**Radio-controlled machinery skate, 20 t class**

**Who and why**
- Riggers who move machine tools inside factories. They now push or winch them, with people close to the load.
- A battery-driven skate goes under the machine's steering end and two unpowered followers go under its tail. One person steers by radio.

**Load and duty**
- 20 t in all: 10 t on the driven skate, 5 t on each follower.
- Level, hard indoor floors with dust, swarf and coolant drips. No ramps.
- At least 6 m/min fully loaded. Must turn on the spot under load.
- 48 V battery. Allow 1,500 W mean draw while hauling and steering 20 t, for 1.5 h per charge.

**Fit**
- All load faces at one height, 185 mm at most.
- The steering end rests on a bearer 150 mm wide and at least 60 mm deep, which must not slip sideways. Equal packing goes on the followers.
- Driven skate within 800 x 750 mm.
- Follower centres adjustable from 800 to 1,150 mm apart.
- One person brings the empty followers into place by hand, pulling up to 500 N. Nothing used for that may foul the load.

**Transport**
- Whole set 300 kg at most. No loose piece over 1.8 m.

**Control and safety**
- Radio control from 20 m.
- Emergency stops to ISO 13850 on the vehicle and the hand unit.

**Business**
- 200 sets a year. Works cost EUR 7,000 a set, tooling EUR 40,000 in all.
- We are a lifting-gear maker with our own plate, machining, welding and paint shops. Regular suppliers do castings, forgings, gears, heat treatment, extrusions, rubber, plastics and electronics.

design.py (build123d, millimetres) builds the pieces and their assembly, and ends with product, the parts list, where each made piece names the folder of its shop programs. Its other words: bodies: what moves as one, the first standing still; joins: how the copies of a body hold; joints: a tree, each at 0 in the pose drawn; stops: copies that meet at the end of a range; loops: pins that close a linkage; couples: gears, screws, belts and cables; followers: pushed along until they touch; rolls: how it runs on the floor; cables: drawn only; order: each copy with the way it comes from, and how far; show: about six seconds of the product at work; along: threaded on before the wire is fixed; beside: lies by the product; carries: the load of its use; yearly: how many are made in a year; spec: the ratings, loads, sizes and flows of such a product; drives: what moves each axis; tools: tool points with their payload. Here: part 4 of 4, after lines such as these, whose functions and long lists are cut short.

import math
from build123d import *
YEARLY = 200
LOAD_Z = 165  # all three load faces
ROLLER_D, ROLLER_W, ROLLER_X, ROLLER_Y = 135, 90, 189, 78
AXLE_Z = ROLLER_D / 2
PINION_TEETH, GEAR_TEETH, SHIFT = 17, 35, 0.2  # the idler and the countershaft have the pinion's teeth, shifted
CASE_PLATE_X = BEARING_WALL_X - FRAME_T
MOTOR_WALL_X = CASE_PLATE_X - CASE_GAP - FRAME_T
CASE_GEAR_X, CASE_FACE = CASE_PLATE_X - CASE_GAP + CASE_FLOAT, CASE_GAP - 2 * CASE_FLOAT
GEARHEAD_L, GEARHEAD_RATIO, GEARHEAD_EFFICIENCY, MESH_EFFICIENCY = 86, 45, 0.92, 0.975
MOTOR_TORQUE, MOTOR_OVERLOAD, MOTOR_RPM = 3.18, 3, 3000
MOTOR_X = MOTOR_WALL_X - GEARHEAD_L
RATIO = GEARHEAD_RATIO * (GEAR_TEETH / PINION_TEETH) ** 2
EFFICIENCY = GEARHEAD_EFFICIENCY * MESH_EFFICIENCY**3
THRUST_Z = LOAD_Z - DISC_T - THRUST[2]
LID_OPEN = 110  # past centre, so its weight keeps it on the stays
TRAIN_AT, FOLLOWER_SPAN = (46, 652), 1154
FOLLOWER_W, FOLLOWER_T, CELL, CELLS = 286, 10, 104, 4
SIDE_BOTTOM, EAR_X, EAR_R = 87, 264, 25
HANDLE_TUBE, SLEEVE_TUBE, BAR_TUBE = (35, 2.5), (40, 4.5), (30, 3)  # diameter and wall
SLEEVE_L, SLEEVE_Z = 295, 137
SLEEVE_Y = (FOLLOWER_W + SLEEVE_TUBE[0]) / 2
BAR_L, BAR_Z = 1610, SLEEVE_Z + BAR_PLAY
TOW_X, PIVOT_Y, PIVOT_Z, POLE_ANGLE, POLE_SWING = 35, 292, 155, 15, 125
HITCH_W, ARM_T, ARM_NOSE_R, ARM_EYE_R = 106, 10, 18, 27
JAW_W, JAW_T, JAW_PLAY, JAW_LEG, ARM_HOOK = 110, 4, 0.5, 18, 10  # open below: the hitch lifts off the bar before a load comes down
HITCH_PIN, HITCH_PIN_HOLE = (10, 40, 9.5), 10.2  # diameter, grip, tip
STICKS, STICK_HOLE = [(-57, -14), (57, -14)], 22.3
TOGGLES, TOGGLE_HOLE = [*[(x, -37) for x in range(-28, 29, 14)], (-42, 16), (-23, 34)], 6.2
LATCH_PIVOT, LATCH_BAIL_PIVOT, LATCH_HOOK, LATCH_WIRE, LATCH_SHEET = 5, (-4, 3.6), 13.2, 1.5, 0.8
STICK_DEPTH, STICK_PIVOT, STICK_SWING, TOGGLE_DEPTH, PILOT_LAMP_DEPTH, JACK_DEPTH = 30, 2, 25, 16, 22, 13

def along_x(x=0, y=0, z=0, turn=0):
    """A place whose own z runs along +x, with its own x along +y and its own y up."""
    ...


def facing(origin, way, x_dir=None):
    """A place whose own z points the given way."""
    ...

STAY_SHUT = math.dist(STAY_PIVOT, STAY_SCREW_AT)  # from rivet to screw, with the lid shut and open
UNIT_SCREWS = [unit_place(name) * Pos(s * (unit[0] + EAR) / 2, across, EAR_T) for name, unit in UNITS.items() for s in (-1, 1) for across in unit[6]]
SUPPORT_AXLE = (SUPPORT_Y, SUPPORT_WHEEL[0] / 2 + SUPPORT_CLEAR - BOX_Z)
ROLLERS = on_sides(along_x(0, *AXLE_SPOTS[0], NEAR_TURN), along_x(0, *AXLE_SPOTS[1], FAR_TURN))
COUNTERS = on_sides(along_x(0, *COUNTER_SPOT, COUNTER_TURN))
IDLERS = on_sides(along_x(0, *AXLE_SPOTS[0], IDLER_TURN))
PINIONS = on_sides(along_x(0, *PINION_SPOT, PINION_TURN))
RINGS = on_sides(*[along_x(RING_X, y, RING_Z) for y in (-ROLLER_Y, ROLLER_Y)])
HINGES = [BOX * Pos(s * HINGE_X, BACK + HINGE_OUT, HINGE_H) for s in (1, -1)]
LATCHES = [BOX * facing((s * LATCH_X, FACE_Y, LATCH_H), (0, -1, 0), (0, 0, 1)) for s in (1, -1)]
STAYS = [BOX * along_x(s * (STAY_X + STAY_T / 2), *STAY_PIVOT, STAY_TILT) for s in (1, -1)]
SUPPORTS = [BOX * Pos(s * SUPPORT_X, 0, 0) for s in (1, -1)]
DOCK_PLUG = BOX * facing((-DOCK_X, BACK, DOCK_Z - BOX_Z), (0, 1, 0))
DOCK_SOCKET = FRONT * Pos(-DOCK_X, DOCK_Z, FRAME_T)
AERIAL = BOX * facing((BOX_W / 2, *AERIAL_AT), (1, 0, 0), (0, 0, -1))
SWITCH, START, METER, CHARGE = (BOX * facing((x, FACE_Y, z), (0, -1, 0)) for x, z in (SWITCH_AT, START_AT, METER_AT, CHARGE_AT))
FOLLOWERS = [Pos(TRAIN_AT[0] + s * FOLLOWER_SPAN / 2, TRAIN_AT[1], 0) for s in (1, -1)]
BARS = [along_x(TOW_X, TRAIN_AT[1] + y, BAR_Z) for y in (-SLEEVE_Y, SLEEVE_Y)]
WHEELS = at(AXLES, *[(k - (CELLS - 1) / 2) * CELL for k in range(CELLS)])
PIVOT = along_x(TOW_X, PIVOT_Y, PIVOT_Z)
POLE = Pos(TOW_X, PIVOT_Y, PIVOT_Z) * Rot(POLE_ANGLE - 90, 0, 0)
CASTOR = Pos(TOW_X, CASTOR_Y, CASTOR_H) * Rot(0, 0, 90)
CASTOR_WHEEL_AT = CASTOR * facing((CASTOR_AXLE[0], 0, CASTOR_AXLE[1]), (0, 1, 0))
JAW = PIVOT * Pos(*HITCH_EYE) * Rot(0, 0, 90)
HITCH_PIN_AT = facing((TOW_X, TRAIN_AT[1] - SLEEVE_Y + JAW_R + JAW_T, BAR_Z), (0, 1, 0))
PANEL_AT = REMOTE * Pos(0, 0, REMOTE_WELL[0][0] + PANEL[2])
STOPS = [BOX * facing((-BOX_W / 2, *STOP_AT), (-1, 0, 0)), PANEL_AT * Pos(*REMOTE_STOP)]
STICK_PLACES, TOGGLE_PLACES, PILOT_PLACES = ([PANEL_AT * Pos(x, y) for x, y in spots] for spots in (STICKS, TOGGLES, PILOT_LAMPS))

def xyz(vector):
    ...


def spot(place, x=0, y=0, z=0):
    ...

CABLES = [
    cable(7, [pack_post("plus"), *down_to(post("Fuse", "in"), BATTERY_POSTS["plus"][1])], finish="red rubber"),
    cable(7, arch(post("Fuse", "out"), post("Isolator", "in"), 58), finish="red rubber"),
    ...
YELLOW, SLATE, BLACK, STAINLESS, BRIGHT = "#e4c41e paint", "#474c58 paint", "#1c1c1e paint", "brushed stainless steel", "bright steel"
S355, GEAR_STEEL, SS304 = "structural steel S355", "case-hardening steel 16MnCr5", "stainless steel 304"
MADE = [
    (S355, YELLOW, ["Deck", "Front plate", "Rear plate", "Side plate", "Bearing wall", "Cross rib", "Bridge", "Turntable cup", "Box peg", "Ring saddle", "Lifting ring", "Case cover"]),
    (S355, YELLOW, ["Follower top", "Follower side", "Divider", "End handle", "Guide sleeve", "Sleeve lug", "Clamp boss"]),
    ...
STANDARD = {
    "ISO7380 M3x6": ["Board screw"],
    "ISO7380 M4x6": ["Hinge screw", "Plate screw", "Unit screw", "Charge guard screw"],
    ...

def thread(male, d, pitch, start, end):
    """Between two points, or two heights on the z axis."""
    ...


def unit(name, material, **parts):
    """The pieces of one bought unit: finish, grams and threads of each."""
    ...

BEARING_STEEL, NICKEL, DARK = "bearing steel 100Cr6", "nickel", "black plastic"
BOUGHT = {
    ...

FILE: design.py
    **unit("panel push button 16 mm, momentary, flush, 3 A, lit green", SS304, Link_button_body=(STAINLESS, 14, thread(True, 16, 1, 0, -15)), Link_button_cap=("#38d880 plastic", 2.3), Link_button_nut=(NICKEL, 2.4, thread(False, 16, 1, 0, -3))),
    **unit("miniature toggle switch 3 A with centre off, M6 bush", "brass", Toggle_switch=("chrome", 4, thread(True, 6, 0.75, 0, 9)), Toggle_switch_nut=(NICKEL, 0.4, thread(False, 6, 0.75, 0, -2))),
    **unit("panel indicator lamp 8 mm, LED, 3 V DC", "brass, nickel-plated", Pilot_lamp=("#e08878 plastic", 4.6, thread(True, 8, 0.75, 0, -16)), Pilot_lamp_nut=(NICKEL, 0.6, thread(False, 8, 0.75, 0, -2))),
}
BOUGHT["Latch bail"].update(material="stainless spring steel 301", flexible=True)


def one(k, *names):
    return [f"{name}-{k}" for name in names]


def some(name, count, group=1):
    """The copies of a piece that belong to one side, shaft or wheel."""
    return [f"{name}-{(group - 1) * count + k + 1}" for k in range(count)]


def joined(kind, first, others):
    return [[first, other, kind] for other in others]


def put(copies, way=(0, 0, 1), travel=60):
    return {"put": copies, "from": xyz(way), "travel": travel}


def led(copies, *moves):
    return {"put": copies, "path": [xyz(move) for move in moves]}


def group(name, steps, way, travel):
    return [{"group": name, "steps": steps}, put(["@" + name], way, travel)]


def outward(place):
    return place.z_axis.direction


def hinge(name, on, place, **more):
    return {"name": name, "type": "hinge", "on": on, "moves": name, "at": xyz(place.position), "axis": xyz(outward(place)), **more}


def slide(name, on, place, **more):
    return {**hinge(name, on, place, **more), "type": "slide"}


def through_panel(place, front, back):
    return [put(front, outward(place), 60), put(back, -outward(place), 45)]


ABOVE, BELOW, X, Y = Vector(0, 0, 1), Vector(0, 0, -1), Vector(1, 0, 0), Vector(0, 1, 0)
HANDS = [(1, "right", 1), (2, "left", -1)]  # copy, name, sign of x
bodies, joints, loops, stops, couples, joins, wheels, order = {"frame": []}, [], [], [], [], [], [], []

# The frame is welded up from its deck, on dummy axles
weldment = [put(["Deck-1"]), put(["Turntable cup-1"], BELOW), put(some("Cross rib", 2), BELOW, 130)]
joins += joined("weld", "Deck-1", ["Turntable cup-1", "Front plate-1", "Rear plate-1", *some("Cross rib", 2), *some("Bearing wall", 2), *some("Bridge", 2)])
joins += joined("weld", "Turntable cup-1", some("Cross rib", 2)) + joined("weld", "Front plate-1", some("Box peg", 2))
weldment += [put(some("Bearing wall", 2), BELOW, 130), put(["Front plate-1"], -Y), put(["Rear plate-1"], Y), put(some("Box peg", 2), -Y)]
for k, hand, s in HANDS:
    weldment += [put(one(k, "Bridge"), BELOW, 130), put(one(k, "Side plate"), s * X)]
    for wall in one(k, "Bearing wall", "Side plate"):
        joins += joined("weld", wall, ["Front plate-1", "Rear plate-1"])
    joins += joined("weld", f"Bearing wall-{k}", some("Cross rib", 2)) + joined("weld", f"Side plate-{k}", one(k, "Bridge") + some("Ring saddle", 2, k))
    for n in (2 * k - 1, 2 * k):
        weldment += group(f"ring {n}", [put(one(n, "Ring saddle")), put(one(n, "Lifting ring"), -s * X, 30)], s * X, 40)
        bodies[f"ring {n}"] = one(n, "Lifting ring", "Ring wrap")
        joints.append(hinge(f"ring {n}", "frame", RINGS[n - 1] * Rot(0, -90, 0), slack=True))
        joins.append([*one(n, "Ring wrap", "Lifting ring"), "glue"])
order += weldment + [put(["Grommet-1"], -Y, 20), put(["Grommet-2"], Y, 20), put(["Hole cap-1"], -Y, 20), *through_panel(DOCK_SOCKET, ["Dock socket-1"], ["Dock socket nut-1"])]
joins += [[*pair, "snap"] for pair in zip(some("Grommet", 2), some("Cross rib", 2))] + [["Hole cap-1", "Front plate-1", "press"]]

# Each side's gear case is built with its gearmotor on the bench and lifted in from below; the countershaft and the rollers follow.
# All these are slip fits: with two axle bolts and one circlip out, they come down again.
for k, hand, s in HANDS:
    out, near, far, needles = s * X, 2 * k - 1, 2 * k, some("Counter wheel bearing", 2, k)
    gearmotor = [
        put(one(k, "Gearhead case", "Gearhead input", "Gearhead output", "Motor stator", "Motor rotor")),
        put(one(k, "Brake body", "Brake disc"), -out),
        put(some("Brake screw", 3, k), -out),
        *[put(one(k, name), out) for name in ("Pinion", "Pinion washer", "Pinion screw")],
    ]
    case = [
        put(one(k, "Case plate")),
        put([f"Pinion bearing-{k}", needles[1]], out, 30),
        put(one(k, "Idler pin") + some("Case post", 4, k), -out),
        put(one(k, "Counter wheel"), -out),
        *group(f"{hand} idler", [put(one(k, "Idler")), put(one(k, "Idler bearing"), out)], -out, 60),
        *group(f"{hand} motor wall", [put(one(k, "Motor wall")), put(needles[:1], out, 30)], -out, 60),
        *group(f"{hand} gearmotor", gearmotor, -out, 80),
        put(some("Gearhead bolt", 4, k), out, 80),
    ]
    order += [put(one(k, "Countershaft bush"), out, 30), *group(f"{hand} gear case", case, BELOW, 140)]
    order += [led(one(k, "Countershaft"), 80 * out, 110 * BELOW), led(one(k, "Countershaft circlip"), -15 * out, 100 * BELOW)]
    for n, name, away in ((near, f"{hand} roller", -s * Y), (far, f"{hand} far roller", s * Y)):
        cones, cups, seals = (some(part, 2, n) for part in ("Roller bearing inner ring", "Roller bearing outer ring", "Seal ring"))
        roller = [
            put(one(n, "Roller gear")),
            *group(f"tread {n}", [put(one(n, "Drive core")), {"put": one(n, "Drive tread"), "in_place": "poured"}], out, 100),
            put([cones[0], cups[0]], -out, 40),
            put([cones[1], cups[1]], out, 40),
            *group(f"quill {n}", [put(one(n, "Roller quill")), put(seals[:1], out, 140)], -out, 140),
            put(seals[1:], out, 30),
            put(one(n, "Quill nut"), out, 30),
        ]
        order += [{"group": name, "steps": roller}, led(["@" + name], 12 * away, 150 * BELOW)]
        order += [put(one(n, "Roller axle"), out, 180), put(one(n, "Axle cap"), out, 30), put(one(n, "Axle bolt"), out, 200)]
        bodies[name] = one(n, "Roller gear", "Drive core", "Drive tread") + cups
        joints.append(hinge(name, "frame", along_x(s * (ROLLER_X + ROLLER_W / 2), ROLLERS[n - 1].position.Y, AXLE_Z)))
        joins += joined("press", f"Roller gear-{n}", cups + one(n, "Drive core")) + [[*one(n, "Drive tread", "Drive core"), "overmould"]]
        wheels.append([name, f"Drive tread-{n}"])
    bodies[f"{hand} countershaft"] = one(k, "Countershaft", "Counter wheel", "Countershaft circlip")
    bodies[f"{hand} idler"] = one(k, "Idler", "Idler bearing")
    bodies[f"{hand} pinion"] = one(k, "Gearhead output", "Pinion", "Pinion washer", "Pinion screw")
    bodies[f"{hand} rotor"] = one(k, "Motor rotor", "Brake disc", "Gearhead input")
    for name, places, x in (("countershaft", COUNTERS, CASE_PLATE_X), ("idler", IDLERS, CASE_GEAR_X), ("pinion", PINIONS, MOTOR_WALL_X), ("rotor", PINIONS, MOTOR_X)):
        joints.append(hinge(f"{hand} {name}", "frame", along_x(*spot(places[k - 1], z=x))))
    joins += joined("press", f"Case plate-{k}", one(k, "Idler pin", "Pinion bearing") + needles[1:]) + [[needles[0], f"Motor wall-{k}", "press"]]
    joins += [[*one(k, "Idler bearing", "Idler"), "press"], [*one(k, "Countershaft bush", "Bearing wall"), "press"]]
    joins += [[*one(k, "Countershaft circlip", "Countershaft"), "snap"], [*one(k, "Gear guard", "Gear cover"), "weld"]]
    couples += [
        {"follows": f"{hand} countershaft", "drive": f"{hand} roller", "ratio": -GEAR_TEETH / PINION_TEETH, "between": [f"Countershaft-{k}", f"Roller gear-{near}"]},
        {"follows": f"{hand} far roller", "drive": f"{hand} countershaft", "ratio": -PINION_TEETH / GEAR_TEETH, "between": [f"Roller gear-{far}", f"Countershaft-{k}"]},
        {"follows": f"{hand} idler", "drive": f"{hand} countershaft", "ratio": -GEAR_TEETH / PINION_TEETH, "between": one(k, "Idler", "Counter wheel")},
        {"follows": f"{hand} pinion", "drive": f"{hand} idler", "ratio": -1, "between": one(k, "Pinion", "Idler")},
        {"follows": f"{hand} rotor", "drive": f"{hand} pinion", "ratio": GEARHEAD_RATIO, "between": one(k, "Gearhead input", "Gearhead output"), "unit": True},
    ]
for k, hand, s in HANDS:
    order += [put(one(k, "Case cover"), BELOW), *group(f"{hand} gear cover", [put(one(k, "Gear cover")), put(one(k, "Gear guard"))], BELOW, 140), put(some("Cover screw", 8, k), BELOW, 20)]
order += [{"put": some("Ring wrap", 4), "in_place": "wound"}]

order += [put(["Turntable bush-1"]), put(["Skid ring-1"]), put(one(1, "Thrust bearing housing washer", "Thrust bearing balls", "Thrust bearing shaft washer"))]
order += group("turntable", [put(["Turntable disc-1"]), put(["Centre pin-1"], BELOW), put(some("Channel rib", 2)), put(some("Gusset", 4))], ABOVE, 90)
order += [put(["Retainer-1"], BELOW, 90), put(["Retainer bolt-1"], BELOW, 90)]
bodies["turntable"] = one(1, "Turntable disc", "Centre pin", "Retainer", "Retainer bolt", "Thrust bearing shaft washer") + some("Channel rib", 2) + some("Gusset", 4)
joints.append(hinge("turntable", "frame", Pos(0, 0, THRUST_Z)))
joins += [["Turntable bush-1", "Turntable cup-1", "press"], *[[copy, "Turntable cup-1", "rests"] for copy in one(1, "Thrust bearing housing washer", "Skid ring")]] + joined("weld", "Turntable disc-1", ["Centre pin-1", *some("Channel rib", 2), *some("Gusset", 4)])
for k, hand, s in HANDS:
    joins += joined("weld", f"Channel rib-{k}", some("Gusset", 2, k))

# The box is built and wired on the bench. It slides along its bearers onto the pegs, which mates the docking plug, and two bolts keep it there.
LATCH_OPEN, BAIL_OPEN = 130, 150
lid = [
    put(["Lid-1"]),
    put(some("Hinge lid leaf", 2) + some("Hinge fixed leaf", 2), BELOW),
    put(some("Catch plate", 2), -Y, 20),
    put(["Name plate-1"]),
    put(some("Stay lug", 2), BELOW, 30),
    put(some("Lid stay", 2), BELOW, 30),
    *[put(one(k, "Stay rivet", "Stay nut"), -s * X, 20) for k, hand, s in HANDS],
]
controls = [
    put(one(1, "Main switch housing", "Main switch rocker"), outward(SWITCH)),
    put(one(1, "Charge meter case", "Charge meter display"), outward(METER)),
    *through_panel(START, one(1, "Start button body", "Start button cap"), ["Start button nut-1"]),
    put(["Charge socket-1"], -outward(CHARGE), 30),
    put(["Charge socket nut-1"], outward(CHARGE), 30),
    put(["Charge socket cap-1"], outward(CHARGE), 30),
]
box = [put(["Box-1"]), put(some("Battery stop", 4), ABOVE, 110), put(some("Hinge nut", 4), -Y, 10), put(some("Strap nut", 2) + some("Charge guard nut", 2), BELOW, 10), put(some("Support nut", 4), ABOVE, 110)]
for k, hand, s in HANDS:
    box += [put(one(k, "Side nut"), -s * X, 10), put(one(k, "Latch base", "Latch lever", "Latch bail"), -Y, 20)]
    box += [put(one(k, "Support castor fork", "Support castor wheel"), BELOW, 30), put(some("Support screw", 2, k), BELOW, 30)]
    bodies[f"{hand} support wheel"] = one(k, "Support castor wheel")
    joints.append(hinge(f"{hand} support wheel", "frame", SUPPORTS[k - 1] * along_x(0, *SUPPORT_AXLE)))
    bearer = f"{hand.capitalize()} bearer-1"
    order += [*group(f"{hand} bearer", [put(one(k, "Bearer foot")), put([bearer], -Y)], -Y, 60), put(some("Bearer washer", 2, k), -Y, 20), put(some("Bearer bolt", 2, k), -Y, 25)]
    joins += [[bearer, f"Bearer foot-{k}", "weld"], [f"Latch base-{k}", "Box-1", "weld"], *joined("weld", "Lid-1", one(k, "Hinge lid leaf", "Catch plate", "Stay lug"))]
    bodies[f"{hand} latch"], bodies[f"{hand} bail"] = one(k, "Latch lever"), one(k, "Latch bail")
    joints.append(hinge(f"{hand} latch", "frame", LATCHES[k - 1] * facing((0, 0, LATCH_PIVOT), (0, 1, 0)), range=[0, LATCH_OPEN], holds_by="hand"))  # shut, its sprung bail holds it past centre
    joints.append(hinge(f"{hand} bail", f"{hand} latch", LATCHES[k - 1] * facing((LATCH_BAIL_PIVOT[0], 0, LATCH_BAIL_PIVOT[1]), (0, -1, 0)), range=[0, BAIL_OPEN]))
electrics = [put(["Mounting plate-1"]), put(one(1, "Motor driver", "Converter", "Contactor", "Main fuse", "Isolator")), put(some("Unit screw", len(UNIT_SCREWS))), put(some("Standoff", 4)), put(["Interface board-1"]), put(some("Board screw", 4))]
box += [*group("electrics", electrics, ABOVE, 110), put(some("Plate screw", 4), BELOW, 15), led(["Receiver-1"], -5 * Y, 60 * ABOVE), put(some("Receiver screw", 2), Y, 15)]
box += [*through_panel(STOPS[0], one(1, "Stop button body", "Stop button head"), ["Stop button nut-1"]), put(["Stop button contacts-1"], X, 20)]
box += [*controls, *through_panel(DOCK_PLUG, ["Dock plug-1"], ["Dock plug nut-1"]), *through_panel(AERIAL, ["Aerial-1"], ["Aerial nut-1"])]
box += [put(["Charge guard-1"], ABOVE, 110), put(some("Charge guard screw", 2), ABOVE, 110)]
box += [put(some("Battery pad", 2), ABOVE, 110), put(["Battery-1"], ABOVE, 110), led(some("Battery strap", 2), -6 * Y, 110 * ABOVE), put(some("Strap screw", 2), ABOVE, 110)]
clear = {bail: xyz(-8 * Y) for bail in some("Latch bail", 2)}  # the bails swing out of the lid's way
box += [{"group": "lid", "steps": lid}, {**put(["@lid"], ABOVE, 80), "aside": clear}, put(some("Hinge screw", 4), Y, 15)]
box += [put(one(k, "Stay screw"), s * X, 15) for k, hand, s in HANDS]
order += group("box", box, -Y, 260)
for k, hand, s in HANDS:
    order += [put(one(k, "Side washer"), s * X, 20), put(one(k, "Side bolt"), s * X, 20)]
joins += joined("press", "Box-1", some("Side nut", 2) + some("Hinge nut", 4) + some("Strap nut", 2) + some("Support nut", 4) + some("Charge guard nut", 2))
joins += joined("weld", "Box-1", some("Battery stop", 4)) + joined("glue", "Box-1", some("Battery pad", 2)) + [["Name plate-1", "Lid-1", "glue"]]
joins += joined("snap", "Box-1", ["Main switch housing-1", "Charge meter case-1"])
joins += [["Charge meter display-1", "Charge meter case-1", "glue"]]  # as sold
bodies["lid"] = [copy for step in lid for copy in step["put"] if not copy.startswith(("Hinge fixed leaf", "Lid stay", "Stay nut"))]
unlatched = {f"{hand} {part}": angle for k, hand, s in HANDS for part, angle in (("latch", LATCH_OPEN), ("bail", BAIL_OPEN))}
# Open, the lid leans on its stays; the hinges' friction only breaks its fall
joints.append(hinge("lid", "frame", HINGES[0] * Rot(0, -90, 0), range=[0, LID_OPEN], holds_by=one(1, "Hinge fixed leaf", "Hinge lid leaf"), after=unlatched))
for k, hand, s in HANDS:
    bodies[f"{hand} stay"] = one(k, "Lid stay")
    joints.append(hinge(f"{hand} stay", "lid", STAYS[k - 1]))
    loops.append({"between": [f"{hand} stay", "frame"], "type": "slot", "at": xyz(spot(STAYS[k - 1], -STAY_SHUT)), "axis": xyz(X), "along": xyz(STAYS[k - 1].x_axis.direction)})
    stops.append({"joint": "lid", "at": LID_OPEN, "between": one(k, "Lid stay", "Stay nut")})

train = [put(some("Bar", 2))]
for k, hand, s in HANDS:
    sides, dividers = some("Follower side", 2, k), some("Divider", CELLS + 1, k)
    steps = [put(one(k, "Follower top")), put(dividers, BELOW, 130), put(sides[:1], -Y), put(sides[1:], Y), put(some("End handle", 2, k), Y, 300), put(some("Guide sleeve", 2, k)), put(some("Sleeve lug", 8, k)), put(some("Clamp boss", 2, k), BELOW, 20)]
    joins += joined("weld", f"Follower top-{k}", sides + dividers)
    for side, n in zip(sides, (2 * k - 1, 2 * k)):
        lugs = some("Sleeve lug", 4, n)
        joins += joined("weld", side, dividers + some("End handle", 2, k) + one(n, "Guide sleeve")) + joined("weld", f"Guide sleeve-{n}", one(n, "Clamp boss") + lugs) + joined("weld", f"Follower top-{k}", lugs)
    body = bodies[f"{hand} follower"] = [copy for step in steps for copy in step["put"]] + some("Sleeve screw", 2, k)
    for a in (2 * k - 1, 2 * k):
        for n in range((a - 1) * CELLS + 1, a * CELLS + 1):
            name, inner, outer, spacers = f"follower roller {n}", some("Axle bearing inner ring", 2, n), some("Axle bearing outer ring", 2, n), some("Axle spacer", 2, n)
            roller = [put(one(n, "Follower core")), {"put": one(n, "Follower tread"), "in_place": "poured"}]
            for end, way in enumerate((X, -X)):
                roller += [put([inner[end], outer[end]], way, 40), put([spacers[end]], way, 30)]
            steps += group(name, roller, BELOW, 140)
            bodies[name] = one(n, "Follower core", "Follower tread") + outer
            body += inner + spacers
            joints.append(hinge(name, f"{hand} follower", WHEELS[n - 1]))
            joins += joined("press", f"Follower core-{n}", outer) + [[*one(n, "Follower tread", "Follower core"), "overmould"]]
            wheels.append([name, f"Follower tread-{n}"])
        steps += [put(one(a, "Follower axle"), X, 480)] + [put([some(name, 2, a)[end]], way, 30) for name in ("Axle washer", "Axle nut") for end, way in enumerate((X, -X))]
        body += one(a, "Follower axle") + some("Axle washer", 2, a) + some("Axle nut", 2, a)
    order.append({"group": f"{hand} follower", "steps": steps})
    middle = s * (FOLLOWERS[k - 1].position.X - TOW_X)
    reach = [EAR_X + EAR_R + HITCH_W / 2 - middle, (BAR_L + SLEEVE_L) / 2 - middle]  # from the hitch to the bars' ends
    joints.insert(0, slide(f"{hand} follower", "frame", facing((FOLLOWERS[k - 1].position.X, TRAIN_AT[1] - SLEEVE_Y, BAR_Z), (s, 0, 0)), range=reach, comes_out=True, holds_by=[f"Sleeve screw-{2 * k - 1}", "Bar-1"]))
bodies["rear bar"] = ["Bar-2", *some("Bar plug", 2, 2)]
joints.append(slide("rear bar", "right follower", BARS[1], range=[0, (BAR_L + SLEEVE_L) / 2 + FOLLOWERS[0].position.X - TOW_X], comes_out=True, holds_by=["Sleeve screw-2", "Bar-2"]))

# Tow handle. It brings the empty followers into place; then its pin is pulled and it is lifted off, which leaves nothing above the load faces.
handle = [put(["Pole-1"]), put(["Grip-1"], outward(POLE)), put(["Cheek-1"], X), put(["Cheek-2"], -X), put(["Pivot tube-1"], X, 100), put(["Grip plug-1"], X), put(["Grip plug-2"], -X), put(["Warning label-1"], ABOVE, 30), put(["Warning label-2"], BELOW, 30)]
hitch = [put(["Hitch web-1"]), put(["Hitch arm-1"], X), put(["Hitch arm-2"], -X), put(["Hitch jaw-1"], BELOW), put(["Castor boss-1"], BELOW), put(one(1, "Castor head", "Castor fork", "Castor wheel"), BELOW)]
hitch += [*group("handle", handle, ABOVE, 80), put(["Pivot washer-1"], X), put(["Pivot bolt-1"], X, 140), put(["Pivot washer-2"], -X), put(["Pivot nut-1"], -X)]
train += [put([f"@{hand} follower"], s * X, 600) for k, hand, s in HANDS] + [put(some("Sleeve screw", 4), BELOW, 20)]
train += [put(some("Bar plug", 4)[end::2], way, 20) for end, way in enumerate((X, -X))]
train += [*group("hitch", hitch, ABOVE, 60), put(one(1, "Hitch pin", "Hitch pin ring"), Y, 60)]
joins += [join for k in (1, 2) for join in joined("press", f"Bar-{k}", some("Bar plug", 2, k))]
order += group("train", train, Y, 200)
for arm in some("Hitch arm", 2):
    joins += joined("weld", arm, ["Hitch web-1", "Hitch jaw-1"])
joins += joined("weld", "Pivot tube-1", some("Cheek", 2))
joins += [*joined("glue", "Pole-1", some("Warning label", 2)), ["Castor boss-1", "Hitch web-1", "weld"], *joined("weld", "Pole-1", ["Grip-1", *some("Cheek", 2)]), *joined("press", "Grip-1", some("Grip plug", 2))]
bodies.update({"tow handle": [copy for step in handle for copy in step["put"]], "castor swivel": ["Castor fork-1"], "castor wheel": ["Castor wheel-1"]})
bodies["hitch"] = one(1, "Hitch web", "Hitch jaw", "Castor boss", "Castor head", "Pivot bolt", "Pivot nut") + some("Hitch arm", 2) + some("Pivot washer", 2)
bodies["hitch pin"] = one(1, "Hitch pin", "Hitch pin ring")
PIN_OUT = sum(HITCH_PIN[1:]) - JAW_T
joints.append(slide("hitch", "frame", Pos(JAW.position), range=[0, JAW_LEG + BAR_TUBE[0]], comes_out=True, holds_by="hand", after={"hitch pin": PIN_OUT}))
joints.append(slide("hitch pin", "hitch", HITCH_PIN_AT, range=[0, PIN_OUT], comes_out=True))
joints += [hinge("tow handle", "hitch", PIVOT, range=[0, POLE_SWING], holds_by="hand"), hinge("castor swivel", "hitch", CASTOR), hinge("castor wheel", "castor swivel", CASTOR_WHEEL_AT)]
wheels.append(["castor wheel", "Castor wheel-1"])

panel = [
    put(["Transmitter panel-1"]),
    *through_panel(PANEL_AT, some("Joystick body", 2) + some("Joystick lever", 2), some("Joystick nut", 2)),
    *through_panel(PANEL_AT, one(1, "Link button body", "Link button cap"), ["Link button nut-1"]),
    *through_panel(PANEL_AT, some("Pilot lamp", 2), some("Pilot lamp nut", 2)),
    *through_panel(PANEL_AT, ["Charge jack-1"], ["Charge jack nut-1"]),
    put(some("Toggle switch", len(TOGGLES)), BELOW),
    put(some("Toggle switch nut", len(TOGGLES))),
    *through_panel(PANEL_AT, one(2, "Stop button body", "Stop button head"), ["Stop button nut-2"]),
    put(["Stop button contacts-2"], BELOW),
]
transmitter = [put(["Transmitter case-1"]), put(["Radio module-1", "Cell pack-1"], ABOVE, 170), put(some("Module screw", 4), ABOVE, 170), *group("panel", panel, ABOVE, 120), put(some("Panel screw", 4), ABOVE, 80)]
order += group("transmitter", transmitter, ABOVE, 200)
for k, hand, s in HANDS:
    n = STICKS.index((s * abs(STICKS[0][0]), STICKS[0][1])) + 1
    bodies[f"{hand} stick"] = one(n, "Joystick lever")
    joints.append(hinge(f"{hand} stick", "frame", STICK_PLACES[n - 1] * facing((0, 0, STICK_PIVOT), (-1, 0, 0)), range=[-STICK_SWING, STICK_SWING], holds_by=one(n, "Joystick body", "Joystick lever")))

product = {
    "name": "Radio-controlled machinery skate with two followers",
    "yearly": YEARLY,
    "pieces": {
        **{name: {"folder": name.lower().replace(" ", "_"), "material": material, "finish": finish} for material, finish, names in MADE for name in names},
        **{name: {"bought": size} for size, names in STANDARD.items() for name in names},
        **BOUGHT,
    },
    "bodies": bodies,
    "joins": joins,
    "joints": joints,
    "loops": loops,
    "stops": stops,
    "couples": couples,
    "followers": [{"joint": f"{hand} bail", "between": one(k, "Latch bail", "Catch plate"), "toward": -1} for k, hand, s in HANDS],
    "drives": [
        {"joint": f"{hand} roller", "by": one(k, "Motor stator", "Motor rotor"), "rated": round(MOTOR_TORQUE * RATIO * EFFICIENCY), "peak": round(MOTOR_OVERLOAD * MOTOR_TORQUE * RATIO * EFFICIENCY), "speed": round(6 * MOTOR_RPM / RATIO), "brake": True}
        for k, hand, s in HANDS
    ],
    "tools": [{"on": "Turntable disc-1", "at": [0, 0, LOAD_Z], "payload_kg": 10000}],
    "carries": [{"on": ["Turntable disc-1"], "newtons": 98100}, *[{"on": [top], "newtons": 49050} for top in some("Follower top", 2)]],
    "rolls": {"along": [0, 1, 0], "wheels": wheels},
    "beside": ["Bar-1", "Transmitter case-1"],
    "cables": CABLES,
    "order": order,
    "show": [
        {"move": {"right stick": 20, "left stick": 20}, "seconds": 0.3},
        {"move": {"roll": 500}, "seconds": 2},
        {"move": {"right stick": -20, "left stick": 20}, "seconds": 0.3},
        {"move": {"turntable": 180}, "seconds": 1.5},
        {"move": {"right stick": -20, "left stick": -20}, "seconds": 0.3},
        {"move": {"roll": 0}, "seconds": 2},
    ],
    # The watts and hours are those of hauling and steering the full 20 t; the hours double in ordinary work.
    "spec": {"grams": 265000, "volts": 48, "watts": 1500, "run_hours": 1.5},
}
